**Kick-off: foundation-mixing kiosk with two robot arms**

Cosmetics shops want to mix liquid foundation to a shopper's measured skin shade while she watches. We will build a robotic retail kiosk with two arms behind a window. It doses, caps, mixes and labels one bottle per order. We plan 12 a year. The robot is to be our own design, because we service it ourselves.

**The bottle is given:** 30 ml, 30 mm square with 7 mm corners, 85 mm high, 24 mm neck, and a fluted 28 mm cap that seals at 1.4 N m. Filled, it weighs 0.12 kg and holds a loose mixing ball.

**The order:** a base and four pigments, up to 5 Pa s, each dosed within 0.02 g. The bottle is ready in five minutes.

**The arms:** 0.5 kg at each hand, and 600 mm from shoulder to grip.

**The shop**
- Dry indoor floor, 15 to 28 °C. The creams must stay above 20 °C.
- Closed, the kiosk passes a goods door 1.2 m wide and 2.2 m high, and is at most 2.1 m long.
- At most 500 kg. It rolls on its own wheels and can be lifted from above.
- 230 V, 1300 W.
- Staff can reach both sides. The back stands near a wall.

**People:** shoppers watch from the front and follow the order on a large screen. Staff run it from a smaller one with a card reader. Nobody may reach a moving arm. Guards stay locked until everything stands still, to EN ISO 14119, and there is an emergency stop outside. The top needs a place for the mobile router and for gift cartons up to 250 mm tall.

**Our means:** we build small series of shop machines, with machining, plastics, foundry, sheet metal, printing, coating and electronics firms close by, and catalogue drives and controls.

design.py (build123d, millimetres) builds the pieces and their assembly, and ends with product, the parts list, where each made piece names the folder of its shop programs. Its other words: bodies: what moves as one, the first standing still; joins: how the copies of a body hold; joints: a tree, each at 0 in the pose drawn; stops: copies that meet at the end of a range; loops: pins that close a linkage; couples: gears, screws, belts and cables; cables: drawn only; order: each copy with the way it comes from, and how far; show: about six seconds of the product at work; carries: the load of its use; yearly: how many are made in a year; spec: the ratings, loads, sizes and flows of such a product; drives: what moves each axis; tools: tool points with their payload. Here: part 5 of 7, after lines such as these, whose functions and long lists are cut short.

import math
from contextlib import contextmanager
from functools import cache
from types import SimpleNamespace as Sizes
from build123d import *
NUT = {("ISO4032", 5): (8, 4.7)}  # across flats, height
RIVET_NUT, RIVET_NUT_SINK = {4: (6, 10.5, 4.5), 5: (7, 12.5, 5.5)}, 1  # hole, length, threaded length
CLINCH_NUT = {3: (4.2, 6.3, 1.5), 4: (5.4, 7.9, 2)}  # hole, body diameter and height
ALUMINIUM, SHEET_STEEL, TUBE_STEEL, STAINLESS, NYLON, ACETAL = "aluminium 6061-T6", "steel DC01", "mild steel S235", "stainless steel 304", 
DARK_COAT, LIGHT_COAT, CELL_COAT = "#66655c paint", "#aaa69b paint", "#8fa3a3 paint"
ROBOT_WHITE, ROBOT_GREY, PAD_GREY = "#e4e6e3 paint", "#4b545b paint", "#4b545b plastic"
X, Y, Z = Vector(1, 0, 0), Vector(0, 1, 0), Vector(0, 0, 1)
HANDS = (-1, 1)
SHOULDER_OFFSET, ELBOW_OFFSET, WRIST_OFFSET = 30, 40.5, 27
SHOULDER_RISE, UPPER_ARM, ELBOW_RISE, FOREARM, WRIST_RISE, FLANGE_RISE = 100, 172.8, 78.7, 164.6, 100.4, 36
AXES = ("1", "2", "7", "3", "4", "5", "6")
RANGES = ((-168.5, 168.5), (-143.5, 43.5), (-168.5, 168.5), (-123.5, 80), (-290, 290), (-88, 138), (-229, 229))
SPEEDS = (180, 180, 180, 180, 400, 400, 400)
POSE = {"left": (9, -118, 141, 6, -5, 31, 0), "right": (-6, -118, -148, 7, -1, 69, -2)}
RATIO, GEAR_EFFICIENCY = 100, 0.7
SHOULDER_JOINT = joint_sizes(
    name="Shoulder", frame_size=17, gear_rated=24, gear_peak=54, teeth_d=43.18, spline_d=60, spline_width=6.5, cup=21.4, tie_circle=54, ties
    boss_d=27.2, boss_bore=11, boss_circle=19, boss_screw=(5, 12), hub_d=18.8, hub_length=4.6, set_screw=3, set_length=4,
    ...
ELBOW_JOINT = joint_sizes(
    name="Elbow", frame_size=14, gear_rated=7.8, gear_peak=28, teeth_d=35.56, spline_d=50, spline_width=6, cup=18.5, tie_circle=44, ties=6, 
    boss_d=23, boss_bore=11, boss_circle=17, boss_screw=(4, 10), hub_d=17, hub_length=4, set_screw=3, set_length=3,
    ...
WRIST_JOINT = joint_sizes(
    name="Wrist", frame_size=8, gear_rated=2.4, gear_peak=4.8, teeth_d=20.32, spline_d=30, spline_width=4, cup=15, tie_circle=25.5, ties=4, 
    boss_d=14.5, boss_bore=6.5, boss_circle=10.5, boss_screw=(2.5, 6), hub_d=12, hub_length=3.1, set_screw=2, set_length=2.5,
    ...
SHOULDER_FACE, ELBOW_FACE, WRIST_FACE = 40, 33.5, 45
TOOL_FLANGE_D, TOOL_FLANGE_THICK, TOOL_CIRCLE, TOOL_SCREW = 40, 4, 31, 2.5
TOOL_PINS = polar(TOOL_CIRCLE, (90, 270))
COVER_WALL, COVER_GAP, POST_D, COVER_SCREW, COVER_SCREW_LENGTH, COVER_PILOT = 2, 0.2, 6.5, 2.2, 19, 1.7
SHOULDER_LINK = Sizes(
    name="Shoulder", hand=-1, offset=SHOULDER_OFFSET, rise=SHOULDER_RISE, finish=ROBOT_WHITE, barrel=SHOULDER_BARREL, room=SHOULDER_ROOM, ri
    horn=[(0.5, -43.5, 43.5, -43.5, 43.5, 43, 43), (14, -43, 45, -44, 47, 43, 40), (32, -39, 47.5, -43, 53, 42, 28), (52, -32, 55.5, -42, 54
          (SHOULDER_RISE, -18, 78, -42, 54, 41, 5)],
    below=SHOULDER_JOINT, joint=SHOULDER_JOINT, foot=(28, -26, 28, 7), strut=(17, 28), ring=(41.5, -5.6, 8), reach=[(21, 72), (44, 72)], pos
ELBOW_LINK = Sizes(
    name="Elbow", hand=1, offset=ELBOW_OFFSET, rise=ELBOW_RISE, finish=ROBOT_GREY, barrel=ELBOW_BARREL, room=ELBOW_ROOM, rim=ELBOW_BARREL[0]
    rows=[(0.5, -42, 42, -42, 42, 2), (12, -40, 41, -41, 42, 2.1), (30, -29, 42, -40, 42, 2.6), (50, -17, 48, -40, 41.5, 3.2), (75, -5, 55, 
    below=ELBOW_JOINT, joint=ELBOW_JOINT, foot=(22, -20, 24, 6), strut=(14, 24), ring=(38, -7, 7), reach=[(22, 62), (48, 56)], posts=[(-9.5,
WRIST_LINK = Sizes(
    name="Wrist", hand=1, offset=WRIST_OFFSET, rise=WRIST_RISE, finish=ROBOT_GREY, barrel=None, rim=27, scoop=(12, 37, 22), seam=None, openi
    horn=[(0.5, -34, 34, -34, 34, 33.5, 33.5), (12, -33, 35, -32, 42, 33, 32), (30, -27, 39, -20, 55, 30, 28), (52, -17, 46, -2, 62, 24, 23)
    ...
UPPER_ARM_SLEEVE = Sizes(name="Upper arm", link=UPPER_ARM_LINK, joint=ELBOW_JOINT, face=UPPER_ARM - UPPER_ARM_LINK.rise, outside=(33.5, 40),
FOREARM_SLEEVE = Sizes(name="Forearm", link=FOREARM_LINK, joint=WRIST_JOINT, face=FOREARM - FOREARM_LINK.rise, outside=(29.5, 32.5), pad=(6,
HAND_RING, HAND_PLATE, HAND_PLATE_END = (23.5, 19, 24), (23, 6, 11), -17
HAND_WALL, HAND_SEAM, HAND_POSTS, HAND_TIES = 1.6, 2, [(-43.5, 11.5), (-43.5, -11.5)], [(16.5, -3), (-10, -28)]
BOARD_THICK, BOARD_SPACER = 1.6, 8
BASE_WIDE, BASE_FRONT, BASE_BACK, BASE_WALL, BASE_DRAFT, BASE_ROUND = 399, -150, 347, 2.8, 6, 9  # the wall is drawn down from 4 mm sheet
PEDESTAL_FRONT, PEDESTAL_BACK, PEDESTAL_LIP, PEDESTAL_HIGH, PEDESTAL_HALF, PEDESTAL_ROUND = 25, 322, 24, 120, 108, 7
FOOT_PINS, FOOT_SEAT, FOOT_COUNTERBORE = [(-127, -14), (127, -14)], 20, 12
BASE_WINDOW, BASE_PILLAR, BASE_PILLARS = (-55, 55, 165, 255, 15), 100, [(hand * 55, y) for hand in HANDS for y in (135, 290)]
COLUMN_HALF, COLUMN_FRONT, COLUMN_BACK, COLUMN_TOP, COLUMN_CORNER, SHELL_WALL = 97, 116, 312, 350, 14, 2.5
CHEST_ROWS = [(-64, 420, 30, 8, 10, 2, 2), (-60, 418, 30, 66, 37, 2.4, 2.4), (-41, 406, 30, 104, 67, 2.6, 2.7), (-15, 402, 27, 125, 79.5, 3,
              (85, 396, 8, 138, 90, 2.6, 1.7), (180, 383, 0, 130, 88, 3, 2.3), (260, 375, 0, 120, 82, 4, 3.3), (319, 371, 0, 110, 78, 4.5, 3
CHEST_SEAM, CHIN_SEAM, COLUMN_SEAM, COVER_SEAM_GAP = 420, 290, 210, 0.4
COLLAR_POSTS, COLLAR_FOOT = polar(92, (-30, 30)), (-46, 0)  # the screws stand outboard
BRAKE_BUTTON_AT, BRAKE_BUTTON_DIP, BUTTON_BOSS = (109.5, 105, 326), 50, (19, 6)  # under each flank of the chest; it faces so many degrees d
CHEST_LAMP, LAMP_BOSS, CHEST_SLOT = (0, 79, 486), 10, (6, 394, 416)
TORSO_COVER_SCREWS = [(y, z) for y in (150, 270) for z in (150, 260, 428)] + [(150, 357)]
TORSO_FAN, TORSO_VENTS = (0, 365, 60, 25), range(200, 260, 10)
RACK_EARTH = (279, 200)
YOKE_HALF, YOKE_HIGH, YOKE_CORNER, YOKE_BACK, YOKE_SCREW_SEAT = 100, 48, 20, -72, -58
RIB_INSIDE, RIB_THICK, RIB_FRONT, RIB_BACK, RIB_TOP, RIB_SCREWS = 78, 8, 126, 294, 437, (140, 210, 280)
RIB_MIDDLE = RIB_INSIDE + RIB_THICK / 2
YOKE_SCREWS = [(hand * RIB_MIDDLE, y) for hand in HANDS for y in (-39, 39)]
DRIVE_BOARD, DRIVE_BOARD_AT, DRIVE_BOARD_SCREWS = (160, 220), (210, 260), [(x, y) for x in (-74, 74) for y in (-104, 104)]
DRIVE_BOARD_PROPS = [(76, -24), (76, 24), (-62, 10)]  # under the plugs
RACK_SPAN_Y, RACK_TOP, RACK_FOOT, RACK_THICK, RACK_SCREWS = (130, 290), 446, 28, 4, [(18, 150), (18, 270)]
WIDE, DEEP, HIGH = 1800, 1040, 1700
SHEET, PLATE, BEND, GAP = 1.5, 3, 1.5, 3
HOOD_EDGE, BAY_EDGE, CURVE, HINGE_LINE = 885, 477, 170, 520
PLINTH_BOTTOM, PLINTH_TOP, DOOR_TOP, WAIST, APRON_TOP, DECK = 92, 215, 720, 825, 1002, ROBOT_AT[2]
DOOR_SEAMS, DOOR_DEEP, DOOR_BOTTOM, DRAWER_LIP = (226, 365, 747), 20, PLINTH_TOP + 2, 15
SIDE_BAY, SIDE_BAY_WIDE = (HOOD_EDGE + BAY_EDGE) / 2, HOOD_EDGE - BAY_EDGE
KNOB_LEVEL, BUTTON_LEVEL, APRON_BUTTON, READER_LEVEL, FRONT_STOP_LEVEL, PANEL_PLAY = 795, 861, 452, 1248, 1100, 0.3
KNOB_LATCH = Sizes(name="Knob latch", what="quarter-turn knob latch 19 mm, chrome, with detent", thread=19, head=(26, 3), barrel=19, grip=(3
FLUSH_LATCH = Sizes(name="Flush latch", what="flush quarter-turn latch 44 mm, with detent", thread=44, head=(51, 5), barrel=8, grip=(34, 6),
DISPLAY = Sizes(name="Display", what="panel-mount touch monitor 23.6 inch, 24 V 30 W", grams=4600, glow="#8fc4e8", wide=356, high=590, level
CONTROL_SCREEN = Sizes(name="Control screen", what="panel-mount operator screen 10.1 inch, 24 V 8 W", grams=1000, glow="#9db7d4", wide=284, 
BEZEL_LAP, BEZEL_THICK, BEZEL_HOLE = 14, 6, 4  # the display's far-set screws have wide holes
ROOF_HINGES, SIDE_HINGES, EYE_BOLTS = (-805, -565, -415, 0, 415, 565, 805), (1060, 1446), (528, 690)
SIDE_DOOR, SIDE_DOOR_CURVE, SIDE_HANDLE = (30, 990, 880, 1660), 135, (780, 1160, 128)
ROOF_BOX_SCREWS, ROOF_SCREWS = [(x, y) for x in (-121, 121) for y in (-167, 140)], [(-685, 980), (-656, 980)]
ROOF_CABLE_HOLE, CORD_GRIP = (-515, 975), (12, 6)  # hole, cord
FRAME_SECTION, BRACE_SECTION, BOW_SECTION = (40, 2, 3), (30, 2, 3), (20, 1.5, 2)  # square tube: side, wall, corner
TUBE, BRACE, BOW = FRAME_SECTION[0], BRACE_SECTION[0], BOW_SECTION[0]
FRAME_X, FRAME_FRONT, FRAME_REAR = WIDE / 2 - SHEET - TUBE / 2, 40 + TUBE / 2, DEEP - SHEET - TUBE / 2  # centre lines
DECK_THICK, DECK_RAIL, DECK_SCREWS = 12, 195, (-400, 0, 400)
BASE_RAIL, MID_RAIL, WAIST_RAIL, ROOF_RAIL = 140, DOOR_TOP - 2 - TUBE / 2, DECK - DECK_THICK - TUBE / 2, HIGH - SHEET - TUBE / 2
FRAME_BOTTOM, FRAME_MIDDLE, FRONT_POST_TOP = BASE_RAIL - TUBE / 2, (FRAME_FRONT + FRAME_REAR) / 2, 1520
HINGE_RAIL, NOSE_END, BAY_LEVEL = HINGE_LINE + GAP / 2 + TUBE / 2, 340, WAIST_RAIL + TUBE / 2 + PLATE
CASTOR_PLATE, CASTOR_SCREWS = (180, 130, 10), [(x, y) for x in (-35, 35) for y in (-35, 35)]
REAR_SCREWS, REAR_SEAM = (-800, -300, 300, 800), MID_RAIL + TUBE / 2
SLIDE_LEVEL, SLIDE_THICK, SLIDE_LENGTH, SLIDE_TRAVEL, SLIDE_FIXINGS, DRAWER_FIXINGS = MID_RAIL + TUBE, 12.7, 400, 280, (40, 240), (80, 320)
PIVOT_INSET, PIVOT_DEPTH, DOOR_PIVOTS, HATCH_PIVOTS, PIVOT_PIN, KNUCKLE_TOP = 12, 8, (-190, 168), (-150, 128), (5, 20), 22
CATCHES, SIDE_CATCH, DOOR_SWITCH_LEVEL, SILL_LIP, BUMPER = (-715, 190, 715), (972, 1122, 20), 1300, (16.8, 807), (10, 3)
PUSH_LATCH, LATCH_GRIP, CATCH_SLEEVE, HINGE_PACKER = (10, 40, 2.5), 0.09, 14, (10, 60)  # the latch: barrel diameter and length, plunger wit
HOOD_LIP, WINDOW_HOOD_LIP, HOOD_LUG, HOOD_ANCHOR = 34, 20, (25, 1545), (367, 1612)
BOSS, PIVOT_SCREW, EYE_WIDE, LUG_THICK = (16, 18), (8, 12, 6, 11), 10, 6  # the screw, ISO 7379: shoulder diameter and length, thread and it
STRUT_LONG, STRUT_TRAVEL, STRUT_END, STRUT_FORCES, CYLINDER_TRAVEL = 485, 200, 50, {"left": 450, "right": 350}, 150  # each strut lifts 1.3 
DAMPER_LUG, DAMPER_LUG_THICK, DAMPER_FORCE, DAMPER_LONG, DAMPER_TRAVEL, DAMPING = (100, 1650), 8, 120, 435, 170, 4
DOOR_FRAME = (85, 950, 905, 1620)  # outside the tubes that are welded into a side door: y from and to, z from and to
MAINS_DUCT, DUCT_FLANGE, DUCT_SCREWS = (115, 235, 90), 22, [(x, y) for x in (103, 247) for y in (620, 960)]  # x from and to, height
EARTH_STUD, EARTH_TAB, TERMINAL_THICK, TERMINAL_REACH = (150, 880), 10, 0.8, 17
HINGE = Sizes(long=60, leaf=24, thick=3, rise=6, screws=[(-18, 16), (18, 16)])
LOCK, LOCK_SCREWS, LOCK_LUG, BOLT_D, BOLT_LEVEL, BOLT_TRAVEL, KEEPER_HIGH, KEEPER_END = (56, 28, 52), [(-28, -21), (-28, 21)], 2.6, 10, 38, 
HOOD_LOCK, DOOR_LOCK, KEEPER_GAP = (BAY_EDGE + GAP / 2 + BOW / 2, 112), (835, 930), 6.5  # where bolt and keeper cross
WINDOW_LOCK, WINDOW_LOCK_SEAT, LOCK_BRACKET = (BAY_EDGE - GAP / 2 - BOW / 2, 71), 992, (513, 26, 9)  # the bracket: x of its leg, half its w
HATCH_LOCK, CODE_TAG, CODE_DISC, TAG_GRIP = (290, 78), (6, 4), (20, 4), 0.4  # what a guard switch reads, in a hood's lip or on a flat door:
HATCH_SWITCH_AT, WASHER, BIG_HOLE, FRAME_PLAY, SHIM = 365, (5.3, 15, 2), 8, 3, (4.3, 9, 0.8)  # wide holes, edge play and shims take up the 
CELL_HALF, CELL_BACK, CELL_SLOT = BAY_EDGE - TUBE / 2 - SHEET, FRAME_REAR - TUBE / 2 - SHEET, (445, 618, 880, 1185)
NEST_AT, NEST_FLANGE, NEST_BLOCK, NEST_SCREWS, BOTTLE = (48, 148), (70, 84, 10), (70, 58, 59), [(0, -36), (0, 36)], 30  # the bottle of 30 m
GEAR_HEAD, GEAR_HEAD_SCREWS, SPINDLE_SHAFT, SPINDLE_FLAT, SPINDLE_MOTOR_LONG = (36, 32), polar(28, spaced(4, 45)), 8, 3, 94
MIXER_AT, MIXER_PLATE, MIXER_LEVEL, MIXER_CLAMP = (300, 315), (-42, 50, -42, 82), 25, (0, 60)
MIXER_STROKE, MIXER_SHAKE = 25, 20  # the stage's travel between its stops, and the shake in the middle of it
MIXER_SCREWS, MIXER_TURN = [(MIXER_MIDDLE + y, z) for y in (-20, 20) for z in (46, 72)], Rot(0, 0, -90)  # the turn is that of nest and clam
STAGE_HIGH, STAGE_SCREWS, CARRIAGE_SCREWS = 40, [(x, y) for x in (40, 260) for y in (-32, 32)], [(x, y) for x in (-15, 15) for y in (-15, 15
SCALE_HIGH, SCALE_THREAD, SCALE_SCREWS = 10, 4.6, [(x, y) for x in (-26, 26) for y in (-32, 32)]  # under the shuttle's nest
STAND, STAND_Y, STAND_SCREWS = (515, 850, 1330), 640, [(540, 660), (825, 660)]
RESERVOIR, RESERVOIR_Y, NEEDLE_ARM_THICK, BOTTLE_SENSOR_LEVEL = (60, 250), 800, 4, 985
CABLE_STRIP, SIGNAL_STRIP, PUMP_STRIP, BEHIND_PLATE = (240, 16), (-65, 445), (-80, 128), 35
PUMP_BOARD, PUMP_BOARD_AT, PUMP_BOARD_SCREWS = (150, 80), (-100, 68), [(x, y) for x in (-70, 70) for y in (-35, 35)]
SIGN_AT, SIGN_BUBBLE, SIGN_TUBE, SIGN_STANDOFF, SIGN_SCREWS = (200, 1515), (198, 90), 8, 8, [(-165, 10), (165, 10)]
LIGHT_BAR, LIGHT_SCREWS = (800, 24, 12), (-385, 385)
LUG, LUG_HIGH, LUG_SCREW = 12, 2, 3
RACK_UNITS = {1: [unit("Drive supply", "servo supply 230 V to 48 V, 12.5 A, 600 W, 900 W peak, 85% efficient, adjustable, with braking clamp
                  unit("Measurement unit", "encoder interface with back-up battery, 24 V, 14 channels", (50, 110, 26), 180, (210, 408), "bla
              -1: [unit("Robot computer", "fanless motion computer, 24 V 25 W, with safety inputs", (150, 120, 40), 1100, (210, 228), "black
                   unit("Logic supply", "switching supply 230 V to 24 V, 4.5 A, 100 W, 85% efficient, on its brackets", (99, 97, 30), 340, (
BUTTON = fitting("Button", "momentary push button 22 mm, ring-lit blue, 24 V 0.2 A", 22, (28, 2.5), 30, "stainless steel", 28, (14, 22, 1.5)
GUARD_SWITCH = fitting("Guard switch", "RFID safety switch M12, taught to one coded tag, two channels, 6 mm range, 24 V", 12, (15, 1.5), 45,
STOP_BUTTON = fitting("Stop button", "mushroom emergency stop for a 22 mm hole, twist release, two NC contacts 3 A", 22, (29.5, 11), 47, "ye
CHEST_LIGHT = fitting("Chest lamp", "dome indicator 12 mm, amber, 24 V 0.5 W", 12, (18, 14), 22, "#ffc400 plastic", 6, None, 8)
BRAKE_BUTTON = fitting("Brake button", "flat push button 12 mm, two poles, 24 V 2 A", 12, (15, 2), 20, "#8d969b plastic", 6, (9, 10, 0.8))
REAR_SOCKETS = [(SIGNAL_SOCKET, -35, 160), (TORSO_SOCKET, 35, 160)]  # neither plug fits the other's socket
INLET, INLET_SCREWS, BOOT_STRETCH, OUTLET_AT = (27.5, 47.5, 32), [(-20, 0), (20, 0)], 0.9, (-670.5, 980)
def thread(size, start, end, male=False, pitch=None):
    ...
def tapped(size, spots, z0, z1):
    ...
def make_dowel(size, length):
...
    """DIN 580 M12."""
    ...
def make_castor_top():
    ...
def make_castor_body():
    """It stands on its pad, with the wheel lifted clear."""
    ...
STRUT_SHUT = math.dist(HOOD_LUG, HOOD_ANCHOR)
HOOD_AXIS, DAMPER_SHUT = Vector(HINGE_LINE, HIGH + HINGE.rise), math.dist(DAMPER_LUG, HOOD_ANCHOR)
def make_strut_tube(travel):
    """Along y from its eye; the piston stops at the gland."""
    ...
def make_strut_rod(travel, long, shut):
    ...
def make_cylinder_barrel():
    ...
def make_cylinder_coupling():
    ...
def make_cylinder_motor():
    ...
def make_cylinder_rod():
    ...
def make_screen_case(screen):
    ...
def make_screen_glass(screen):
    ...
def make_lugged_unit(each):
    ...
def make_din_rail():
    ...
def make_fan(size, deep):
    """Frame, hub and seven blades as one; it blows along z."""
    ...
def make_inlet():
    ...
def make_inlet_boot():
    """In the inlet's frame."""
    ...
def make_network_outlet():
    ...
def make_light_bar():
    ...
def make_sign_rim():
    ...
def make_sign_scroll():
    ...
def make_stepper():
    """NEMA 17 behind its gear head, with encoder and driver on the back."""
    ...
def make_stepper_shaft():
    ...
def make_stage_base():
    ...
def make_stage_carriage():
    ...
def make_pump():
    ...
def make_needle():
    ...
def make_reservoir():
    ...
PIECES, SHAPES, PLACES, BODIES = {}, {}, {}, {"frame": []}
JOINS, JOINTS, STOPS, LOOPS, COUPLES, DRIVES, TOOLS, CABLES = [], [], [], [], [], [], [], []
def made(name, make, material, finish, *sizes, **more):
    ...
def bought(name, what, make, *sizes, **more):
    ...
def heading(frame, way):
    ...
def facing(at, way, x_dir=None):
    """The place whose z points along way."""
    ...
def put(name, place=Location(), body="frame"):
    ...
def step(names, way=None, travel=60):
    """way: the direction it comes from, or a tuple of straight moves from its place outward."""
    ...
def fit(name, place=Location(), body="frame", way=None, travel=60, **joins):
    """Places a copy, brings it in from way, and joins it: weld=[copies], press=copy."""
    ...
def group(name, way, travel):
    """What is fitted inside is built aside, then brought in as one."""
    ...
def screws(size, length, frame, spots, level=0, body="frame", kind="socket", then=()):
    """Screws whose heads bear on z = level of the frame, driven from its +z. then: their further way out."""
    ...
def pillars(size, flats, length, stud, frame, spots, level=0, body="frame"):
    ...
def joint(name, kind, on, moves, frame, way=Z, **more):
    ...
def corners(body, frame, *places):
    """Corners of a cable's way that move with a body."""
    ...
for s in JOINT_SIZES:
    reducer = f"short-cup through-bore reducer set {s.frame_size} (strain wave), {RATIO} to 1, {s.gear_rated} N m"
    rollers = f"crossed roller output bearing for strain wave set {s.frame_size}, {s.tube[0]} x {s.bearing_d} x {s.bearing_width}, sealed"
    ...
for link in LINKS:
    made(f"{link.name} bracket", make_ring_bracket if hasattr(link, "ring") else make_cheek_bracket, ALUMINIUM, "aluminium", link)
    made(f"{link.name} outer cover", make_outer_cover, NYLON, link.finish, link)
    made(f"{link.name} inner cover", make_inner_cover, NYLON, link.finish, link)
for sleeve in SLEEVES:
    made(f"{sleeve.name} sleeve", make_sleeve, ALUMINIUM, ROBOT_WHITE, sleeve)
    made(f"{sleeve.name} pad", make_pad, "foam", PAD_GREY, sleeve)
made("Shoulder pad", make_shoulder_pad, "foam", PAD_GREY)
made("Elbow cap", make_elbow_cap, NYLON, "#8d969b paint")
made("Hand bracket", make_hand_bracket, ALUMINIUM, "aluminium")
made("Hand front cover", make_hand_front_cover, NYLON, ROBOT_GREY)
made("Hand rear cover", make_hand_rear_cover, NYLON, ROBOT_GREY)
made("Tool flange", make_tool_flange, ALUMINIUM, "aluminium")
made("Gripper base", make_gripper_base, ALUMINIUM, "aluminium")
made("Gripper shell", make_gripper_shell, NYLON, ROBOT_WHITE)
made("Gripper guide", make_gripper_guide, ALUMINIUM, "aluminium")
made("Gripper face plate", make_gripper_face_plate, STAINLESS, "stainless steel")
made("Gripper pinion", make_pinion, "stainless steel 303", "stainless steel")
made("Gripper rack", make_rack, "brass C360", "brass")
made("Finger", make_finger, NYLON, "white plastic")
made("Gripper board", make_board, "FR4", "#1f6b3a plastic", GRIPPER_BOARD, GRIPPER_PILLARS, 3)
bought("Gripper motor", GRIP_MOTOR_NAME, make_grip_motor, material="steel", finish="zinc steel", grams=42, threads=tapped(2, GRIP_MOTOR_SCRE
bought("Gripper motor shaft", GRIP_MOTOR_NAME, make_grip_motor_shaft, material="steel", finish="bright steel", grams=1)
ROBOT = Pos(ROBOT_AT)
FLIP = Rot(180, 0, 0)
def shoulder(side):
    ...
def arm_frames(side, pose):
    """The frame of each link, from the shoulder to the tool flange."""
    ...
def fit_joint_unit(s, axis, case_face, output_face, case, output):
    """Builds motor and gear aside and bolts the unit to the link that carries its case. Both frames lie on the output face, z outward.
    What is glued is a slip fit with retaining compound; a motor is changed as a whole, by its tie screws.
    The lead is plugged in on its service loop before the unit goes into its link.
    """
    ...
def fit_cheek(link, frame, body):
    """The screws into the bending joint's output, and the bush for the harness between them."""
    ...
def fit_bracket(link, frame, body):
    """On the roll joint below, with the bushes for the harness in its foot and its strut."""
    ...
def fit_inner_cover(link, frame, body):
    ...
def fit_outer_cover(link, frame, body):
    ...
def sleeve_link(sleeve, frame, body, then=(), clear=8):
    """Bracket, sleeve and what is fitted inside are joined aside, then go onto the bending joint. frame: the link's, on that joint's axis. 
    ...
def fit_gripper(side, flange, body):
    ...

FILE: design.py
def fit_arm(side):
    """Both arms are the same, joint by joint from the shoulder outward."""
    f1, f2, f3, f4, f5, f6, f7 = frames = arm_frames(side, POSE[side])
    bodies = [f"{side} {name}" for name in ("shoulder", "upper arm", "elbow", "forearm", "wrist", "hand", "gripper")]
    b1, b2, b3, b4, b5, b6, b7 = bodies
    axes = [f"{side} axis {number}" for number in AXES]
    units = [fit_joint_unit(SHOULDER_JOINT, axes[0], shoulder(side), f1 * Rot(0, 0, 180), "frame", b1)]
    collar = shoulder(side) * Rot(0, 0, 0 if side == "left" else 180)
    fit("Collar", collar, "frame", heading(f1, Z), 40)
    screws(3, 10, collar, COLLAR_POSTS, YOKE_SEAT + 4)
    fit_bracket(SHOULDER_LINK, f1, b1)
    face = facing((0, SHOULDER_FACE, 0), Y, X)
    units.append(fit_joint_unit(SHOULDER_JOINT, axes[1], f1 * Pos(SHOULDER_OFFSET, 0, SHOULDER_RISE) * face, f2 * face * Rot(0, 0, 180), b1, b2))
    fit_inner_cover(SHOULDER_LINK, f1, b1)
    fit_outer_cover(SHOULDER_LINK, f1, b1)
    way_in = ([(Y + Z) * 320], 1) if side == "left" else ([-X * 350 - Z * 280], 8)
    with sleeve_link(UPPER_ARM_SLEEVE, f2, b2, *way_in) as upper_arm:
        units.append(fit_joint_unit(ELBOW_JOINT, axes[2], f2 * Pos(-SHOULDER_OFFSET, 0, UPPER_ARM), f3, b2, b3))
        fit_bracket(ELBOW_LINK, f3, b3)
        face = facing((0, -ELBOW_FACE, 0), -Y, X)
        units.append(fit_joint_unit(ELBOW_JOINT, axes[3], f3 * Pos(ELBOW_OFFSET, 0, ELBOW_RISE) * face, f4 * face, b3, b4))
        fit_inner_cover(ELBOW_LINK, f3, b3)
        fit_outer_cover(ELBOW_LINK, f3, b3)
        with sleeve_link(FOREARM_SLEEVE, f4, b4) as forearm:
            units.append(fit_joint_unit(WRIST_JOINT, axes[4], f4 * Pos(-ELBOW_OFFSET, 0, FOREARM), f5, b4, b5))
            fit_bracket(WRIST_LINK, f5, b5)
            fit_inner_cover(WRIST_LINK, f5, b5)
            face, roll = facing((0, WRIST_FACE, 0), Y, X), Pos(0, 0, -TOOL_FLANGE_THICK)
            with group(b6, heading(f5, -Y), 30):
                fit("Hand bracket", f6, b6)
                units.append(fit_joint_unit(WRIST_JOINT, axes[5], f6 * face, f5 * Pos(WRIST_OFFSET, 0, WRIST_RISE) * face, b6, b5))
                units.append(fit_joint_unit(WRIST_JOINT, axes[6], f6 * Pos(-WRIST_OFFSET, 0, FLANGE_RISE) * roll * Rot(0, 0, 180), f7 * roll, b6, b7))
                fit("Hand rear cover", f6, b6, heading(f6, -Z), 40)
                screws(2, 8, f6 * FLIP, HAND_POSTS, 4 - HAND_PLATE[1], b6)
                fit("Hand front cover", f6, b6, heading(f6, Z), 40)
                screws(COVER_SCREW, 9.5, f6 * FLIP, [(x, -y) for x, y in HAND_TIES], 2.5 - HAND_SEAM, b6, "tapping")
            fit_cheek(WRIST_LINK, f5, b5)
            fit_outer_cover(WRIST_LINK, f5, b5)
            flange = fit("Tool flange", f7 * roll, b7, heading(f7, Z), 10)
            for spot in TOOL_PINS:
                fit("Dowel 2", f7 * Pos(*spot, -3.5), b7, heading(f7, Z), 10, glue=flange)
            screws(2, 6, f7, WRIST_JOINT.output_spots, -2.2, b7)
            fit_gripper(side, f7, b7)
    for k, (axis, unit, way) in enumerate(zip(axes, units, (Z, -Y, Z, Y, Z, Y, Z))):
        s, now = unit.s, POSE[side][k]
        joint(axis, "hinge", (["frame"] + bodies)[k], bodies[k], frames[k], way, range=[limit - now for limit in RANGES[k]])
        joint(unit.rotor, "hinge", unit.case, unit.rotor, frames[k], way * (1 if unit.output == bodies[k] else -1))
        COUPLES.append({"follows": unit.rotor, "drive": axis, "ratio": -RATIO, "between": unit.gear, "unit": True})
        DRIVES.append({"joint": axis, "by": unit.motor, "speed": SPEEDS[k], "brake": bool(s.brake_length),
                       "rated": round(min(s.gear_rated, (s.motor_rated - s.drag) * RATIO * GEAR_EFFICIENCY), 1), "peak": round(min(s.gear_peak, (s.motor_peak - s.drag) * RATIO * GEAR_EFFICIENCY), 1)})
    lay_harness(side, units, [f1, upper_arm, f3, forearm, f5], f6, f7, bodies)


# ---------------------------------------------------------------- fittings that robot and cabinet share

def panel_nut(size, frame, wall, body, travel, then=(), pitch=1):
    name = f"Panel nut {size}x{pitch:g}"
    bought(name, f"panel nut M{size} x {pitch}", make_panel_nut, size, material="brass", finish="nickel", threads=[thread(size, (0, 0, 0), (0, 0, 3.5), pitch=pitch)])
    return fit(name, frame * Pos(0, 0, -wall - 3.5), body, (Vector(heading(frame, -Z)) * travel, *then))


def fit_fitting(kind, frame, wall, body="frame", insert=None, then=()):
    """Through the panel, with its nut behind. insert: (name, body) of a second part of the unit. then: the nut's further way out."""
    bought(kind.name, kind.what, make_fitting, kind, material="brass and plastic", finish=kind.finish, grams=kind.grams, threads=[thread(kind.thread, (0, 0, 0), (0, 0, -kind.threaded), True, kind.pitch)])
    names = [put(kind.name, frame, body)] + ([put(insert[0], frame, insert[1])] if insert else [])
    step(names, heading(frame, Z), kind.deep + 2)
    panel_nut(kind.thread, frame, wall, body, kind.deep, then, kind.pitch)
    return names

def fit_unit(each, frame, way=None):
    bought(each.name, each.what, make_lugged_unit, each, material="steel and plastic", finish=each.finish, grams=each.grams)
    fit(each.name, frame, "frame", way or heading(frame, Z), 10)
    screws(LUG_SCREW, 5, frame, each.spots, LUG_HIGH)
    return frame


def fit_ring_terminal(size, frame):
    name = f"Ring terminal {size}"
    bought(name, f"insulated ring terminal M{size} for 1.5 mm2", make_ring_terminal, size, material="tinned copper", finish="nickel")
    fit(name, frame, "frame", heading(frame, Z), 15)


def fit_fan(size, frame, wall):
    """frame: on the panel's inner face, z inward."""
    name = f"Fan {size}"
    bought(name, f"axial fan {size} x 25, 24 V {size // 30} W, with M4 inserts in its corners", make_fan, size, 25, material="PBT", finish="black plastic", grams=1.2 * size, threads=tapped(4, fan_spots(size), 0, 25))
    fit(name, frame, "frame", heading(frame, Z), 10)
    screws(4, 12, frame * FLIP, fan_spots(size), wall, kind="button")


def fit_board(name, frame, spots):
    pillars(3, 5.5, BOARD_SPACER, 4, frame, spots)
    fit(name, frame * Pos(0, 0, BOARD_SPACER), "frame", heading(frame, Z), 10)
    screws(3, 6, frame, spots, BOARD_SPACER + BOARD_THICK)


# ---------------------------------------------------------------- robot: torso

made("Base plate", make_base_plate, TUBE_STEEL, "zinc steel")
made("Base shell", make_base_shell, "ABS", ROBOT_WHITE)
made("Rib", make_rib, TUBE_STEEL, "zinc steel")
made("Yoke", make_yoke, ALUMINIUM, "aluminium")
made("Electronics rack", make_electronics_rack, "aluminium 5052-H32", "aluminium")
bought("Board prop", f"nylon hexagon standoff M3 x {BOARD_SPACER}, male-female", make_pillar, 3, 5.5, BOARD_SPACER, 6, material="PA6", finish="white plastic", threads=[thread(3, (0, 0, 0), (0, 0, -6), True)])
made("Drive board", make_board, "FR4", "#1f6b3a plastic", DRIVE_BOARD, DRIVE_BOARD_SCREWS, 3)
for title, maker in (("Torso front", make_torso_front), ("Torso rear", make_torso_rear), ("Chest top", make_chest_top), ("Chest bottom", make_chest_bottom), ("Collar", make_collar)):
    made(title, maker, NYLON, ROBOT_WHITE)


def drive_board_seat(hand):
    return ROBOT * facing((hand * RIB_INSIDE, *DRIVE_BOARD_AT), -X * hand, -Y)


def drive_plug(hand, spot, above=0):
    """A place over a drive board, in the robot's frame."""
    return tuple((ROBOT.inverse() * drive_board_seat(hand) * Pos(*spot, BOARD_SPACER + BOARD_THICK + above)).position)


def rack_seat(hand, each):
    return ROBOT * facing((hand * RACK_THICK / 2, *each.at), X * hand, Z)


def cover_screws(chosen, then=None):
    for hand in HANDS:
        screws(4, 10, ROBOT * facing((0, 0, 0), X * hand, Y * hand), [(hand * y, z) for y, z in TORSO_COVER_SCREWS if chosen(y, z)], RIB_INSIDE + RIB_THICK + 3.1, kind="button",
               then=(X * hand * 10, then) if then else ())


def fit_robot():
    under = -FOOT_COUNTERBORE
    fit("Base plate", ROBOT)
    pillars(4, 7, BASE_PILLAR, 8, ROBOT, BASE_PILLARS, PEDESTAL_HIGH - BASE_WALL - BASE_PILLAR)
    fit("Base shell", ROBOT, "frame", Z, PEDESTAL_HIGH)
    screws(4, 10, ROBOT, BASE_PILLARS, PEDESTAL_HIGH, kind="button")
    with group("torso electronics", Z, PEDESTAL_HIGH):
        fit("Electronics rack", ROBOT)
        for hand, units in RACK_UNITS.items():
            for each in units:
                fit_unit(each, rack_seat(hand, each))
        earth = ROBOT * facing((RACK_THICK / 2, *RACK_EARTH), X, -Z)
        fit_ring_terminal(4, earth)
        screws(4, 6, earth, [(0, 0)], TERMINAL_THICK, kind="button")
    screws(4, 12, ROBOT * FLIP, [(x, -y) for x, y in RACK_SCREWS], under)
    for hand in HANDS:
        with group(f"rib {hand + 2}", Z, PEDESTAL_HIGH):
            fit("Rib", ROBOT * Pos(hand * RIB_MIDDLE, 0, 0))
            step([put("Board prop", ROBOT * facing((hand * RIB_INSIDE, DRIVE_BOARD_AT[0] - x, DRIVE_BOARD_AT[1] + y), -X * hand)) for x, y in DRIVE_BOARD_PROPS], -X * hand, 6)
            fit_board("Drive board", drive_board_seat(hand), DRIVE_BOARD_SCREWS)
        screws(5, 20, ROBOT * FLIP, [(hand * RIB_MIDDLE, -y) for y in RIB_SCREWS], under)
    fit("Yoke", ROBOT * YOKE, "frame", heading(YOKE, Z), 20)
    screws(5, 25, ROBOT * YOKE, YOKE_SCREWS, YOKE_SCREW_SEAT)
    with group("chest bottom", (Vector(heading(YOKE, -Y)) * 110, -Y * 260), 0):  # the chest's covers slide square to the shoulder axes, behind the collars
        fit("Chest bottom", ROBOT)
        for hand in HANDS:
            fit_fitting(BRAKE_BUTTON, ROBOT * brake_button_seat(hand), BUTTON_BOSS[1])
    cover_screws(lambda y, z: CHIN_SEAM < z < CHEST_SEAM)
    with group("chest top", heading(YOKE, Y), 90):
        fit("Chest top", ROBOT)
        fit_fitting(CHEST_LIGHT, ROBOT * Pos(CHEST_LAMP), LAMP_BOSS)
    cover_screws(lambda y, z: z > CHEST_SEAM)
    for side in POSE:
        fit_arm(side)
    fit("Torso front", ROBOT, "frame", -Y, 260)
    cover_screws(lambda y, z: y < COLUMN_SEAM and z < CHIN_SEAM, -Y * 400)
    with group("torso rear", Y, 120):
        fit("Torso rear", ROBOT)
        fit_fan(TORSO_FAN[2], ROBOT * facing((TORSO_FAN[0], CHEST_ROWS[-1][0] - SHELL_WALL, TORSO_FAN[1]), -Y, X), SHELL_WALL)
        for kind, x, z in REAR_SOCKETS:
            fit_fitting(kind, ROBOT * facing((x, COLUMN_BACK, z), Y, X), SHELL_WALL)
    cover_screws(lambda y, z: y > COLUMN_SEAM and z < CHEST_SEAM)


# ---------------------------------------------------------------- cabinet: parts list

def frame_tube(name, way, length, nuts=(), plain=(), section=FRAME_SECTION):
    made(name, make_tube, TUBE_STEEL, DARK_COAT, way, length, nuts, plain, section)


def sheet_piece(name, make, finish, *sizes):
    made(name, make, SHEET_STEEL, finish, *sizes)


BEARER_LEVEL, OUTER_BEARER, NOSE_MIDDLE = SLIDE_LEVEL, FRAME_X - TUBE, (EYE_BOLTS[1] - HALF_TUBE + NOSE_END) / 2
CUPBOARD_FLOOR = BASE_RAIL + HALF_TUBE + SHEET
DOOR_WIDTHS = {"Middle cupboard door": 2 * DOOR_SEAMS[0] - GAP, "Outer cupboard door": DOOR_SEAMS[2] - DOOR_SEAMS[1] - GAP}
OUTER_PIVOT, MIDDLE_PIVOT = DOOR_SEAMS[1] + GAP / 2 + PIVOT_INSET, DOOR_SEAMS[0] - GAP / 2 - PIVOT_INSET
CUPBOARDS = {"left cupboard": ("Outer", -OUTER_PIVOT, -1), "middle cupboard": ("Middle", -MIDDLE_PIVOT, 1), "right cupboard": ("Outer", OUTER_PIVOT, 1)}  # door, its pivot, the way it reaches
SIDES, REAR_PANELS = {"left": -1, "right": 1}, {"Lower rear panel": BASE_RAIL, "Upper rear panel": WAIST_RAIL}
SLIDE_ROOM = SLIDE_THICK + SHIM[2]  # none to two shims a side suit the frame as welded and painted
DRAWER_WIDTHS = {"Middle": (2 * BAY_EDGE - GAP, 2 * BAY_EDGE - TUBE - 2 * SLIDE_ROOM), "Outer": (SIDE_BAY_WIDE - GAP, OUTER_BEARER - BAY_EDGE - TUBE - 2 * SLIDE_ROOM)}
frame_tube("Rear post", Z, ROOF_RAIL + HALF_TUBE - FRAME_BOTTOM)
frame_tube("Front post", Z, FRONT_POST_TOP - FRAME_BOTTOM)
frame_tube("Door post", Z, MID_RAIL - BASE_RAIL - TUBE)
frame_tube("Stub post", Z, WAIST_RAIL - BEARER_LEVEL - TUBE)
frame_tube("Bay post", Z, ROOF_RAIL - WAIST_RAIL - TUBE)
frame_tube("Front rail", X, RAIL_LENGTH)
frame_tube("Door rail", X, RAIL_LENGTH, plain=[(PUSH_LATCH[0] + 1, X * x, -Y) for x in CATCHES])
frame_tube("Rear rail", X, RAIL_LENGTH, [(5, X * x, Y) for x in REAR_SCREWS])
frame_tube("Hinge rail", X, 2 * INSIDE_HALF, [(4, Vector(x + u, HINGE_LINE + v - HINGE_RAIL), Z) for x in ROOF_HINGES for u, v in HINGE.screws] + [(4, X * x, -Z) for x in LIGHT_SCREWS])
frame_tube("Depth rail", Y, DEPTH_RAIL_LENGTH)
frame_tube("Deck rail", Y, DEPTH_RAIL_LENGTH, [(5, Y * y, Z) for y in DECK_SCREWS])
frame_tube("Floor rail", Y, DEPTH_RAIL_LENGTH, [(5, Vector(), Z)])
for title, sides in (("Drawer bearer", HANDS), ("Outer bearer", [1])):
    frame_tube(title, Y, DEPTH_RAIL_LENGTH + 2 * TUBE, [(4, Y * (SLIDE_FRONT + y - FRAME_MIDDLE), X * hand) for y in SLIDE_FIXINGS for hand in sides])
frame_tube("Roof rail", Y, ROOF_RAIL_LENGTH)
frame_tube("Nose rail", Y, 2 * (NOSE_MIDDLE - NOSE_END), plain=[(BOSS[0], Y * (HOOD_ANCHOR[0] - NOSE_MIDDLE), X * hand) for hand in HANDS])
frame_tube("Cable rail", X, 2 * INSIDE_HALF, section=BOW_SECTION)
frame_tube("Short tie", X, SIDE_BAY_WIDE - GAP - 2 * BOW, section=BOW_SECTION)
frame_tube("Long tie", X, 2 * BAY_EDGE - GAP - 2 * BOW, section=BRACE_SECTION)
frame_tube("Door stiffener", Y, DOOR_FRAME[1] - DOOR_FRAME[0] - 2 * BRACE, section=BRACE_SECTION)
frame_tube("Door stile", Z, DOOR_FRAME[3] - DOOR_FRAME[2], section=BRACE_SECTION)
for title, maker, *sizes in (("Castor plate", make_castor_plate), ("Lifting bar", make_lifting_bar), ("Hood lug", make_hood_lug), ("Pivot boss", make_pivot_boss, BOSS[1]),
                             *((name, make_pivot_boss, STRUT_SEAT - end, 2) for name, end in ANCHOR_ENDS.items()), ("Damper lug", make_damper_lug),
                             ("Long bow", make_hood_bow, SIDE_HOOD_BOTTOM), ("Short bow", make_hood_bow, WINDOW_HOOD_BOTTOM), ("Catch sleeve", make_catch_sleeve),
                             ("Catch tab", make_post_tab, LUG_THICK, 5), ("Switch tab", make_post_tab, PLATE, GUARD_SWITCH.thread + PANEL_PLAY), ("Hinge packer", make_hinge_packer),
                             ("Hood keeper", make_keeper, HOOD_LOCK[1] - SHEET - BOW), ("Door keeper", make_keeper, INSIDE_HALF - DOOR_LOCK[0]),
                             ("Window keeper", make_keeper, WINDOW_LOCK[1] - SHEET - BOW), ("Hatch keeper", make_keeper, HATCH_LOCK[1] - SHEET)):
    made(title, maker, TUBE_STEEL, DARK_COAT, *sizes)
for title, maker in (("Side rim", make_side_rim), ("Roof", make_roof), ("Plinth", make_plinth), ("Sill", make_sill), ("Apron", make_apron), ("Hatch", make_hatch),
                     ("Lower rear panel", make_lower_rear_panel), ("Upper rear panel", make_upper_rear_panel), ("Cupboard floor", make_cupboard_floor), ("Roof box", make_roof_box),
                     ("Roof box floor", make_roof_box_floor), ("Window hood", make_window_hood), ("Side door", make_side_door), ("Lock bracket", make_lock_bracket), ("Reservoir rack", make_reservoir_rack)):
    sheet_piece(title, maker, DARK_COAT)
sheet_piece("Display hood", make_side_hood, DARK_COAT, DISPLAY)
sheet_piece("Control hood", make_side_hood, DARK_COAT, CONTROL_SCREEN)
sheet_piece("Side panel", make_side_panel, DARK_COAT, False)
sheet_piece("Stop side panel", make_side_panel, DARK_COAT, True)
sheet_piece("Computer bay floor", make_bay_floor, DARK_COAT, -1)
sheet_piece("Dosing bay floor", make_bay_floor, DARK_COAT, 1)
sheet_piece("Pier", make_pier, LIGHT_COAT)
for title, width in DOOR_WIDTHS.items():
    sheet_piece(title, make_cupboard_door, LIGHT_COAT, width)
for title, (front_width, box_width) in DRAWER_WIDTHS.items():
    sheet_piece(f"{title} drawer front", make_drawer_front, LIGHT_COAT, front_width)
    sheet_piece(f"{title} drawer box", make_drawer_box, LIGHT_COAT, box_width)
sheet_piece("Plain cell wall", make_cell_wall, CELL_COAT, False)
sheet_piece("Slotted cell wall", make_cell_wall, CELL_COAT, True)
sheet_piece("Wall strap", make_wall_strap, "zinc steel")
sheet_piece("Fan cell back", make_cell_back, CELL_COAT, -1)
sheet_piece("Sign cell back", make_cell_back, CELL_COAT, 1)
sheet_piece("Ledge", make_ledge, CELL_COAT)
sheet_piece("Spindle bracket", make_spindle_bracket, CELL_COAT)
sheet_piece("Electrical plate", make_electrical_plate, "zinc steel")
sheet_piece("Switchgear cover", make_switch_cover, "zinc steel")
sheet_piece("Mains duct", make_mains_duct, "zinc steel")
made("Deck", make_deck, ALUMINIUM, "#24282a paint")
made("Window", make_window, "acrylic", "clear")
made("Sign back", make_sign_back, "acrylic", "clear")
made("Spindle hub", make_spindle_hub, "stainless steel 303", "stainless steel")
for title, maker in (("Nest", make_nest), ("Drip tray", make_drip_tray), ("Spindle disc", make_spindle_disc), ("Spindle cup", make_spindle_cup)):
    made(title, maker, ACETAL, "white plastic")
for title, maker in (("Carrier", make_carrier), ("Pump stand", make_pump_stand), ("Needle arm", make_needle_arm), ("Mixer plate", make_mixer_plate)):
    sheet_piece(title, maker, "black paint")
made("Pump board", make_board, "FR4", "#1f6b3a plastic", PUMP_BOARD, PUMP_BOARD_SCREWS, 3)


def bought_set(what, material, *parts):
    """The parts of one unit: (name, make, sizes, finish, grams) and perhaps its threads."""
    for name, make, sizes, finish, grams, *threads in parts:
        bought(name, what, make, *sizes, material=material, finish=finish, grams=grams, **({"threads": threads} if threads else {}))


bought_set("steel flap hinge 60 x 44, screw-on and weld-on", "steel", ("Hinge fixed leaf", make_hinge_leaf, [True], DARK_COAT, 42), ("Hinge moving leaf", make_hinge_leaf, [False], DARK_COAT, 38))
for title, heel, way, stops in (("Door", False, 1, "an open stop, right hand"), ("Left door", False, -1, "an open stop, left hand"), ("Hatch", True, 1, "an open and a shut stop")):
    bought_set(f"concealed weld-on hinge for a loose pin, 90 degrees, with {stops}", "steel", (f"{title} pivot block", make_pivot_block, [], DARK_COAT, 27),
               (f"{title} pivot leaf", make_pivot_leaf, [heel, way], DARK_COAT, 27 if heel else 16))
bought("Hinge pin", "headed hinge pin {} x {} with a knurled end".format(*PIVOT_PIN), make_hinge_pin, material="steel", finish="zinc steel")
for title, way in (("Left", 1), ("Right", -1)):
    bought_set(f"ball drawer slide 35 x {SLIDE_LENGTH}, {title.lower()} hand, 30 kg, with hold-in detent", "steel", (f"{title} slide channel", make_slide_channel, [way], "zinc steel", 200),
               (f"{title} slide runner", make_slide_runner, [way], "zinc steel", 160, *[thread(4, (way * SLIDE_THICK, y, 0), (way * 6.5, y, 0)) for y in DRAWER_FIXINGS]))
for latch in (KNOB_LATCH, FLUSH_LATCH):
    bought_set(latch.what, "zinc", (f"{latch.name} body", make_latch_body, [latch], latch.finish, 35, thread(latch.thread, (0, 0, 0), (0, 0, -latch.barrel), True, 1)),
               (f"{latch.name} grip", make_latch_grip, [latch], "chrome", 45, *tapped(4, [(0, 0)], -latch.barrel - 2.1, 4.8 - latch.barrel)), (f"{latch.name} cam", make_latch_cam, [latch], "zinc steel", 9))
for side, force in STRUT_FORCES.items():
    bought_set(f"gas strut 8/18, {force} N, {STRUT_TRAVEL} stroke, {STRUT_LONG} between its eyes", "steel", (f"{side.title()} strut tube", make_strut_tube, [STRUT_TRAVEL], "black paint", 170),
               (f"{side.title()} strut rod", make_strut_rod, [STRUT_TRAVEL, STRUT_LONG, STRUT_SHUT], "bright steel", 110))
bought_set(f"gas strut 8/18, {DAMPER_FORCE} N, oil-damped in compression {DAMPING} N s/mm, {DAMPER_TRAVEL} stroke, {DAMPER_LONG} between its eyes", "steel",
           ("Window strut tube", make_strut_tube, [DAMPER_TRAVEL], "black paint", 170), ("Window strut rod", make_strut_rod, [DAMPER_TRAVEL, DAMPER_LONG, DAMPER_SHUT], "bright steel", 95))
bought_set(f"electric ball screw cylinder with push-only safety nut, {CYLINDER_TRAVEL} stroke, 800 N, 1200 N peak, 24 V servo with brake and driver", "aluminium", ("Cylinder barrel", make_cylinder_barrel, [], "black paint", 950),
           ("Cylinder coupling", make_cylinder_coupling, [], "aluminium", 220), ("Cylinder motor", make_cylinder_motor, [], "black paint", 550), ("Cylinder rod", make_cylinder_rod, [], "bright steel", 260))
bought_set("swivelling levelling castor 63 mm, 250 kg, plate 90 x 90", "steel and aluminium", ("Castor top", make_castor_top, [], "zinc steel", 380), ("Castor body", make_castor_body, [], "#77746c paint", 820))
bought_set("closed-loop NEMA 17 stepper 0.5 N m with 4 to 1 planetary gear head, absolute encoder and built-in driver, 24 V 2 A", "steel",  # a motor turn is a quarter turn of the square cup
           ("Spindle motor", make_stepper, [], "black paint", 640, *tapped(3, GEAR_HEAD_SCREWS, 0, -5.5)), ("Spindle motor shaft", make_stepper_shaft, [], "bright steel", 11))
bought_set("lead screw stage 200 stroke, 90 N, 120 N peak, stepper with built-in driver 24 V 2 A and home switch", "aluminium", ("Stage base", make_stage_base, [], "black paint", 1150),
           ("Stage carriage", make_stage_carriage, [], "aluminium", 160, *tapped(4, CARRIAGE_SCREWS, STAGE_HIGH, STAGE_HIGH - 8)))
for screen in (DISPLAY, CONTROL_SCREEN):
    bought_set(screen.what, "steel and glass", (screen.name, make_screen_case, [screen], "black paint", 0.85 * screen.grams, *tapped(3, bezel_spots(screen), 0, BEZEL_THICK - 1)),
               (f"{screen.name} glass", make_screen_glass, [screen], f"{screen.glow} plastic", 0.15 * screen.grams))
bought_set("flexible LED neon tube 8 x 12, white, 24 V 10 W a metre", "PVC", ("Sign rim", make_sign_rim, [], "#e6fbff plastic", 130), ("Sign scroll", make_sign_scroll, [], "#e6fbff plastic", 140))
bought("Button ring", BUTTON.what, make_ring, *BUTTON.hollow, material="PC", finish="#1f55ff plastic", grams=1)
bought("Stop head", STOP_BUTTON.what, make_stop_head, material="PA6", finish="red plastic", grams=14)
bought("Eye bolt", "lifting eye M12 to DIN 580, 340 kg", make_eye_bolt, material="forged steel", finish="zinc steel", grams=163, threads=[thread(12, (0, 0, 0), (0, 0, -20.5), True)])
bought("Bow handle", "round bar pull 8 mm, 128 centres, M4", make_bow_handle, material="stainless steel", finish="stainless steel", threads=tapped(4, [(0, hand * SIDE_HANDLE[2] / 2) for hand in HANDS], 0, 10))
bought("Bumper", "FOOT {}x{}".format(*BUMPER), make_bumper, material="rubber", finish="black rubber")
bought("Wide washer 5", "heavy washer DIN 7349 for M5, 15 x 2, zinc steel", make_ring, *WASHER, material="steel", finish="zinc steel")
bought("Shim 4", "ISO7089 M4", make_ring, *SHIM)
bought("Dowel 6", "ISO2338 6x20", make_dowel, 6, 20)
bought("Mains inlet", "fused and switched C14 mains inlet, screw flange, 250 V 10 A", make_inlet, material="PA6", finish="black plastic", grams=30)
bought("Inlet boot", "push-on insulating boot for a C14 inlet module", make_inlet_boot, material="rubber", finish="black rubber")
bought("Cable strip", "push-in rubber cable entry strip, slot {} x {}".format(*CABLE_STRIP), make_cable_strip, material="rubber", finish="black rubber")
bought("Network outlet", "surface network outlet with 24 V feed", make_network_outlet, material="ABS", finish="white plastic", grams=35, threads=tapped(4, moved(ROOF_SCREWS, [-v for v in OUTLET_AT]), 0, -10))
bought("Light bar", "LED light bar 800 mm, cool white, 24 V 14 W", make_light_bar, material="aluminium", finish="white plastic", grams=260)
bought("Module rail", "top-hat rail 35 x 7.5, 410 long", make_din_rail, material="steel", finish="zinc steel")
bought("Pump", "peristaltic dosing pump, 2 mm tube, stepper geared 5 to 1 with built-in step and direction driver, 24 V 0.3 A, 0.03 to 30 ml/min", make_pump, material="PA6 and steel", finish="#2f6fb0 plastic", grams=290)
bought("Needle", "dosing needle 2.5 x 40 with M4 hub and barb", make_needle, material="stainless steel 316", finish="stainless steel", threads=[thread(4, (0, 0, 0), (0, 0, -NEEDLE_ARM_THICK), True)])
bought("Reservoir", "lightproof canister 0.5 l, vented cap with 6 mm dip tube and level switch", make_reservoir, material="HDPE", finish="black plastic", grams=90)
bought("Pivot screw", "shoulder screw ISO 7379, 8 x 12, M6", make_pivot_screw, material="alloy steel", finish="blackened steel", threads=[thread(PIVOT_SCREW[2], (0, 0, 0), (0, 0, -PIVOT_SCREW[3]), True)])
bought("Magnet catch", "pot magnet catch 20 x 20, 60 N, M5 stud", make_magnet_catch, SIDE_CATCH[2], material="steel", finish="nickel", threads=[thread(5, (0, 0, 0), (0, 0, -6), True)])

bought_set(f"spring-locked solenoid guard bolt {BOLT_D} x {BOLT_TRAVEL}, 24 V 0.5 A, pull 8 N, with two monitoring contacts and a screwdriver release", "steel", ("Lock body", make_lock_body, [], "zinc steel", 190), ("Lock bolt", make_lock_bolt, [], "bright steel", 20))
bought("Code tag", "passive, uniquely coded RFID tag in a push-in rubber sleeve, {} mm hole in metal, {} long".format(*CODE_TAG), make_ring, 0, CODE_TAG[0] + TAG_GRIP, CODE_TAG[1], material="rubber", finish="black rubber")
bought("Code disc", "passive, uniquely coded RFID disc {} x {}, for bonding on metal".format(*CODE_DISC), make_ring, 0, *CODE_DISC, material="PBT", finish="black plastic")
bought("Push latch", "magnetic push-to-open latch, 10 x 40 ribbed barrel, 8 N", make_push_latch, material="POM and steel", finish="grey plastic", grams=6)
bought("Earth tab", "weld-on earth tab 6.3 x 0.8, foot 28 x 14", make_earth_tab, material="steel", finish="copper")
bought("Earth stud", "self-clinching stud M5 x 15, ribbed head", make_earth_stud, material="steel", finish="zinc steel", threads=[thread(5, (0, 0, 0.5), (0, 0, 15 - SHEET), True)])
bought("Cable clip", "self-adhesive cable tie mount 20 x 20, with its tie", make_cable_clip, material="PA6", finish="black plastic")
bought("Cord grip", "push-in strain relief bush, {} mm hole, {} mm cord".format(*CORD_GRIP), make_cord_grip, material="PA6", finish="black plastic")
bought_set("electric clamping cylinder, gear motor with self-locking lead screw and rubber pad, 24 V 0.5 A, 60 N, 80 N peak, 6 stroke", "aluminium",
           ("Mixer clamp", make_clamp_body, [], "black paint", 215), ("Mixer clamp ram", make_clamp_ram, [], "bright steel", 14))
bought_set(f"voice-coil stage with crossed roller guide, encoder and built-in driver, 24 V 10 A peak, {MIXER_STROKE} stroke, 100 N, 150 N peak", "steel and aluminium",
           ("Mixer motor", make_shaker_body, [], "black paint", 2900),
           ("Mixer carriage", make_shaker_carriage, [], "aluminium", 280, *[thread(4, (MIXER_PLATE[1], *spot), (MIXER_PLATE[1] + 8.5, *spot)) for spot in MIXER_SCREWS]))
bought("Weigh module", "low-profile load cell platform 1 kg, 0.01 g, 5 V bridge, with overload stops", make_weigh_module, material="aluminium", finish="black paint", grams=110,
       threads=tapped(3, SCALE_SCREWS, 0, SCALE_THREAD) + tapped(3, NEST_SCREWS, SCALE_HIGH, SCALE_HIGH - SCALE_THREAD))
for size, (_, long, threaded) in RIVET_NUT.items():
    bought(f"Rivet nut {size}", f"countersunk rivet nut M{size}, ribbed", make_rivet_nut, size, material="steel", finish="zinc steel", threads=[thread(size, (0, 0, threaded - long), (0, 0, -long))])
for size, (_, _, high) in CLINCH_NUT.items():
    bought(f"Clinch nut {size}", f"self-clinching nut M{size}, knurled shank", make_clinch_nut, size, material="steel", finish="zinc steel", threads=[thread(size, (0, 0, -0.9), (0, 0, high))])
for (standard, size), (flats, high) in NUT.items():
    bought(f"Nut {size}", f"{standard} M{size}", make_nut, size, flats, high)

# ---------------------------------------------------------------- cabinet: welded body


def weld(name, at, to, way=Z, travel=45, body="frame"):
    """A tube gets its rivet nuts at once; they are masked when the frame is painted."""
    place, (make, sizes) = at if isinstance(at, Location) else Pos(at), SHAPES[name]
    copy, walls = fit(name, place, body, way, travel, weld=to), {}
    for size, spot, wall in sizes[2] if make is make_tube else ():
        walls.setdefault(tuple(heading(place, wall)), []).append(put(f"Rivet nut {size}", place * facing(spot + wall * HALF_TUBE, wall)))
    for wall, nuts in walls.items():
        step(nuts, list(wall), 15)
        JOINS.extend([nut, copy, "crimp"] for nut in nuts)  # each is pulled until its shank folds against the wall
    return copy


def clinch(sheet, size, frame, spots, thick):
    """frame: on the sheet's face that the screws come from."""
    nuts = [put(f"Clinch nut {size}", frame * Pos(*spot, -thick) * FLIP) for spot in spots]
    step(nuts, heading(frame, -Z), 5)
    JOINS.extend([nut, sheet, "press"] for nut in nuts)  # the sheet flows into the undercut of the shank


def weld_with_nuts(name, at, to, way, *nuts):
    with group(name.lower(), way, 45):
        sheet = fit(name, Pos(at), weld=to)
        clinch(sheet, *nuts)
    return sheet


STRAPS = {}


def earth_tab(strap, at, way, to, body="frame"):
    """One end of the earth strap of a hood, door or panel."""
    frame = facing(at, way, Z if way.X else X)
    weld("Earth tab", frame, to, way, EARTH_TAB + 2, body)
    STRAPS.setdefault(strap, []).append(corners(body, frame, (0, 0, EARTH_TAB), (0, 0, EARTH_TAB + 14)))


SWITCH_SEAT = CODE_DISC[1] + 2 + GUARD_SWITCH.head[1]  # behind a hatch or door: the switch stands 2 off its disc
DOOR_SWITCH = facing((INSIDE_HALF - SWITCH_SEAT, SIDE_CATCH[0], DOOR_SWITCH_LEVEL), X, Y)
SIGN = facing((SIGN_AT[0], CELL_BACK, SIGN_AT[1]), -Y, X)


def hatch_switch(hand):
    """On a tab that hangs from the apron's flange."""
    return facing((hand * HATCH_SWITCH_AT, SHEET + SWITCH_SEAT, APRON_TOP - GAP / 2 - SHEET - (FRAME_REAR - HALF_TUBE - SIDE_CATCH[0])), -Y, X)


def weld_frame():
    """Tubes are MIG welded in a jig, from the rear left post across; sheets are stitched to them."""
    rear_z, front_z = (ROOF_RAIL + HALF_TUBE + FRAME_BOTTOM) / 2, (FRONT_POST_TOP + FRAME_BOTTOM) / 2
    f = Sizes(rear={-1: fit("Rear post", Pos(-FRAME_X, FRAME_REAR, rear_z))}, front={}, waist={}, bay={}, nose={}, roof={}, bearer={}, posts={}, castors={}, floors={}, deck_rails={}, bars={}, packers={})
    f.rear_rails = {z: weld("Rear rail", (0, FRAME_REAR, z), f.rear[-1], X) for z in (BASE_RAIL, MID_RAIL, WAIST_RAIL, ROOF_RAIL)}
    f.rear[1] = weld("Rear post", (FRAME_X, FRAME_REAR, rear_z), list(f.rear_rails.values()), X)
    low, deck_rails = {}, []
    for hand in HANDS:
        low[hand] = weld("Depth rail", (hand * FRAME_X, FRAME_MIDDLE, BASE_RAIL), f.rear[hand], -Y)
        f.waist[hand] = [weld("Depth rail", (hand * x, FRAME_MIDDLE, WAIST_RAIL), to, -Y) for x, to in ((BAY_EDGE, f.rear_rails[WAIST_RAIL]), (FRAME_X, f.rear[hand]))]
        deck_rails += [weld(name, (hand * DECK_RAIL, FRAME_MIDDLE, z), f.rear_rails[z], -Y) for name, z in (("Floor rail", BASE_RAIL), ("Deck rail", WAIST_RAIL))]
        f.deck_rails[hand] = deck_rails[-1]
        f.front[hand] = weld("Front post", (hand * FRAME_X, FRAME_FRONT, front_z), [low[hand], f.waist[hand][1]], -Y)
    ends = list(f.front.values())
    base = weld("Front rail", (0, FRAME_FRONT, BASE_RAIL), ends + deck_rails[::2], -Y)
    f.door_rail = weld("Door rail", (0, FRAME_FRONT, MID_RAIL), ends, -Y)
    f.waist_rail = weld("Front rail", (0, FRAME_FRONT, WAIST_RAIL), ends + deck_rails[1::2] + [f.waist[hand][0] for hand in HANDS], -Y)
    with group("cupboard floor", Z, 45):
        floor = weld("Cupboard floor", (0, 0, CUPBOARD_FLOOR - SHEET), [*low.values(), *deck_rails[::2]])
        fit("Earth stud", Pos(*EARTH_STUD, CUPBOARD_FLOOR), "frame", -Z, 20, press=floor)  # masked for painting, with the sheet round it
        clinch(floor, 4, Pos(0, 0, CUPBOARD_FLOOR), DUCT_SCREWS, SHEET)
    f.sleeves = [weld("Catch sleeve", facing((x, FRAME_FACE, MID_RAIL), -Y), f.door_rail, -Y) for x in CATCHES]
    for hand in HANDS:
        for x in (hand * MIDDLE_PIVOT, hand * OUTER_PIVOT):
            f.posts[x] = weld("Door post", (x, FRAME_FRONT, (BASE_RAIL + MID_RAIL) / 2), [base, f.door_rail], -Y)
        weld("Door post", (hand * BAY_EDGE, FRAME_REAR, (BASE_RAIL + MID_RAIL) / 2), [f.rear_rails[BASE_RAIL], f.rear_rails[MID_RAIL]], Y)
        for name, x in (("Drawer bearer", hand * BAY_EDGE), ("Outer bearer", hand * OUTER_BEARER)):
            f.bearer[x] = weld(name, Pos(x, FRAME_MIDDLE, BEARER_LEVEL) * Rot(0, 90 + 90 * hand, 0), [f.door_rail, f.rear_rails[MID_RAIL]], Z, 20)
        for y, rail, way in ((FRAME_FRONT, f.waist_rail, -Y), (FRAME_REAR, f.rear_rails[WAIST_RAIL], Y)):
            weld("Stub post", (hand * BAY_EDGE, y, (BEARER_LEVEL + WAIST_RAIL) / 2), [f.bearer[hand * BAY_EDGE], rail], way)
        bay_floor = (0, 0, BAY_LEVEL - PLATE), f.waist[hand]
        f.floors[hand] = weld_with_nuts("Dosing bay floor", *bay_floor, Z, 4, Pos(0, 0, BAY_LEVEL), STAND_SCREWS, PLATE) if hand > 0 else weld("Computer bay floor", *bay_floor)
        upper = (WAIST_RAIL + ROOF_RAIL) / 2
        f.bay[hand] = weld("Bay post", (hand * BAY_EDGE, EYE_BOLTS[1], upper), f.waist[hand][0])
        weld("Bay post", (hand * BAY_EDGE, FRAME_REAR, upper), [f.rear_rails[WAIST_RAIL], f.rear_rails[ROOF_RAIL]], Y)
        f.roof[hand] = [weld("Roof rail", (hand * BAY_EDGE, ROOF_RAIL_MIDDLE, ROOF_RAIL), [f.bay[hand], f.rear_rails[ROOF_RAIL]]), weld("Roof rail", (hand * FRAME_X, ROOF_RAIL_MIDDLE, ROOF_RAIL), f.rear[hand])]
        f.bars[hand] = weld("Lifting bar", Pos(hand * (FRAME_X + BAY_EDGE) / 2, EYE_BOLTS[1], HIGH - SHEET) * Rot(0, 0, 90 - 90 * hand), f.roof[hand])
        f.nose[hand] = weld("Nose rail", (hand * BAY_EDGE, NOSE_MIDDLE, HOOD_ANCHOR[1]), f.bay[hand], -Y)
        anchor = "Double anchor" if hand > 0 else "Strut anchor"
        weld(anchor, facing((hand * ANCHOR_ENDS[anchor], *HOOD_ANCHOR), X * hand), f.nose[hand], X * hand, 90)
        weld("Catch tab", (hand * (INSIDE_HALF - SIDE_CATCH[2] - LUG_THICK / 2), *SIDE_CATCH[:2]), f.rear[hand], -Y)
        f.packers[hand] = [weld("Hinge packer", (hand * (INSIDE_HALF - HINGE_PACKER[0] / 2), 0, z), f.front[hand], -Y) for z in SIDE_HINGES]
        for y, rail in ((FRAME_FACE + CASTOR_PLATE[1] / 2, base), (DEEP - SHEET - CASTOR_PLATE[1] / 2, f.rear_rails[BASE_RAIL])):
            f.castors[hand, y] = Pos(hand * (INSIDE_HALF - CASTOR_PLATE[0] / 2), y, FRAME_BOTTOM - CASTOR_PLATE[2])
            weld("Castor plate", f.castors[hand, y], [low[hand], rail], -Z)
    weld("Switch tab", DOOR_SWITCH.position - X * PLATE / 2, f.rear[1], -Y)
    f.hinge_rail = weld("Hinge rail", (0, HINGE_RAIL, ROOF_RAIL), f.roof[-1] + f.roof[1], -Y)
    weld("Reservoir rack", (0, RESERVOIR_Y, BAY_LEVEL), f.floors[1])
    return f
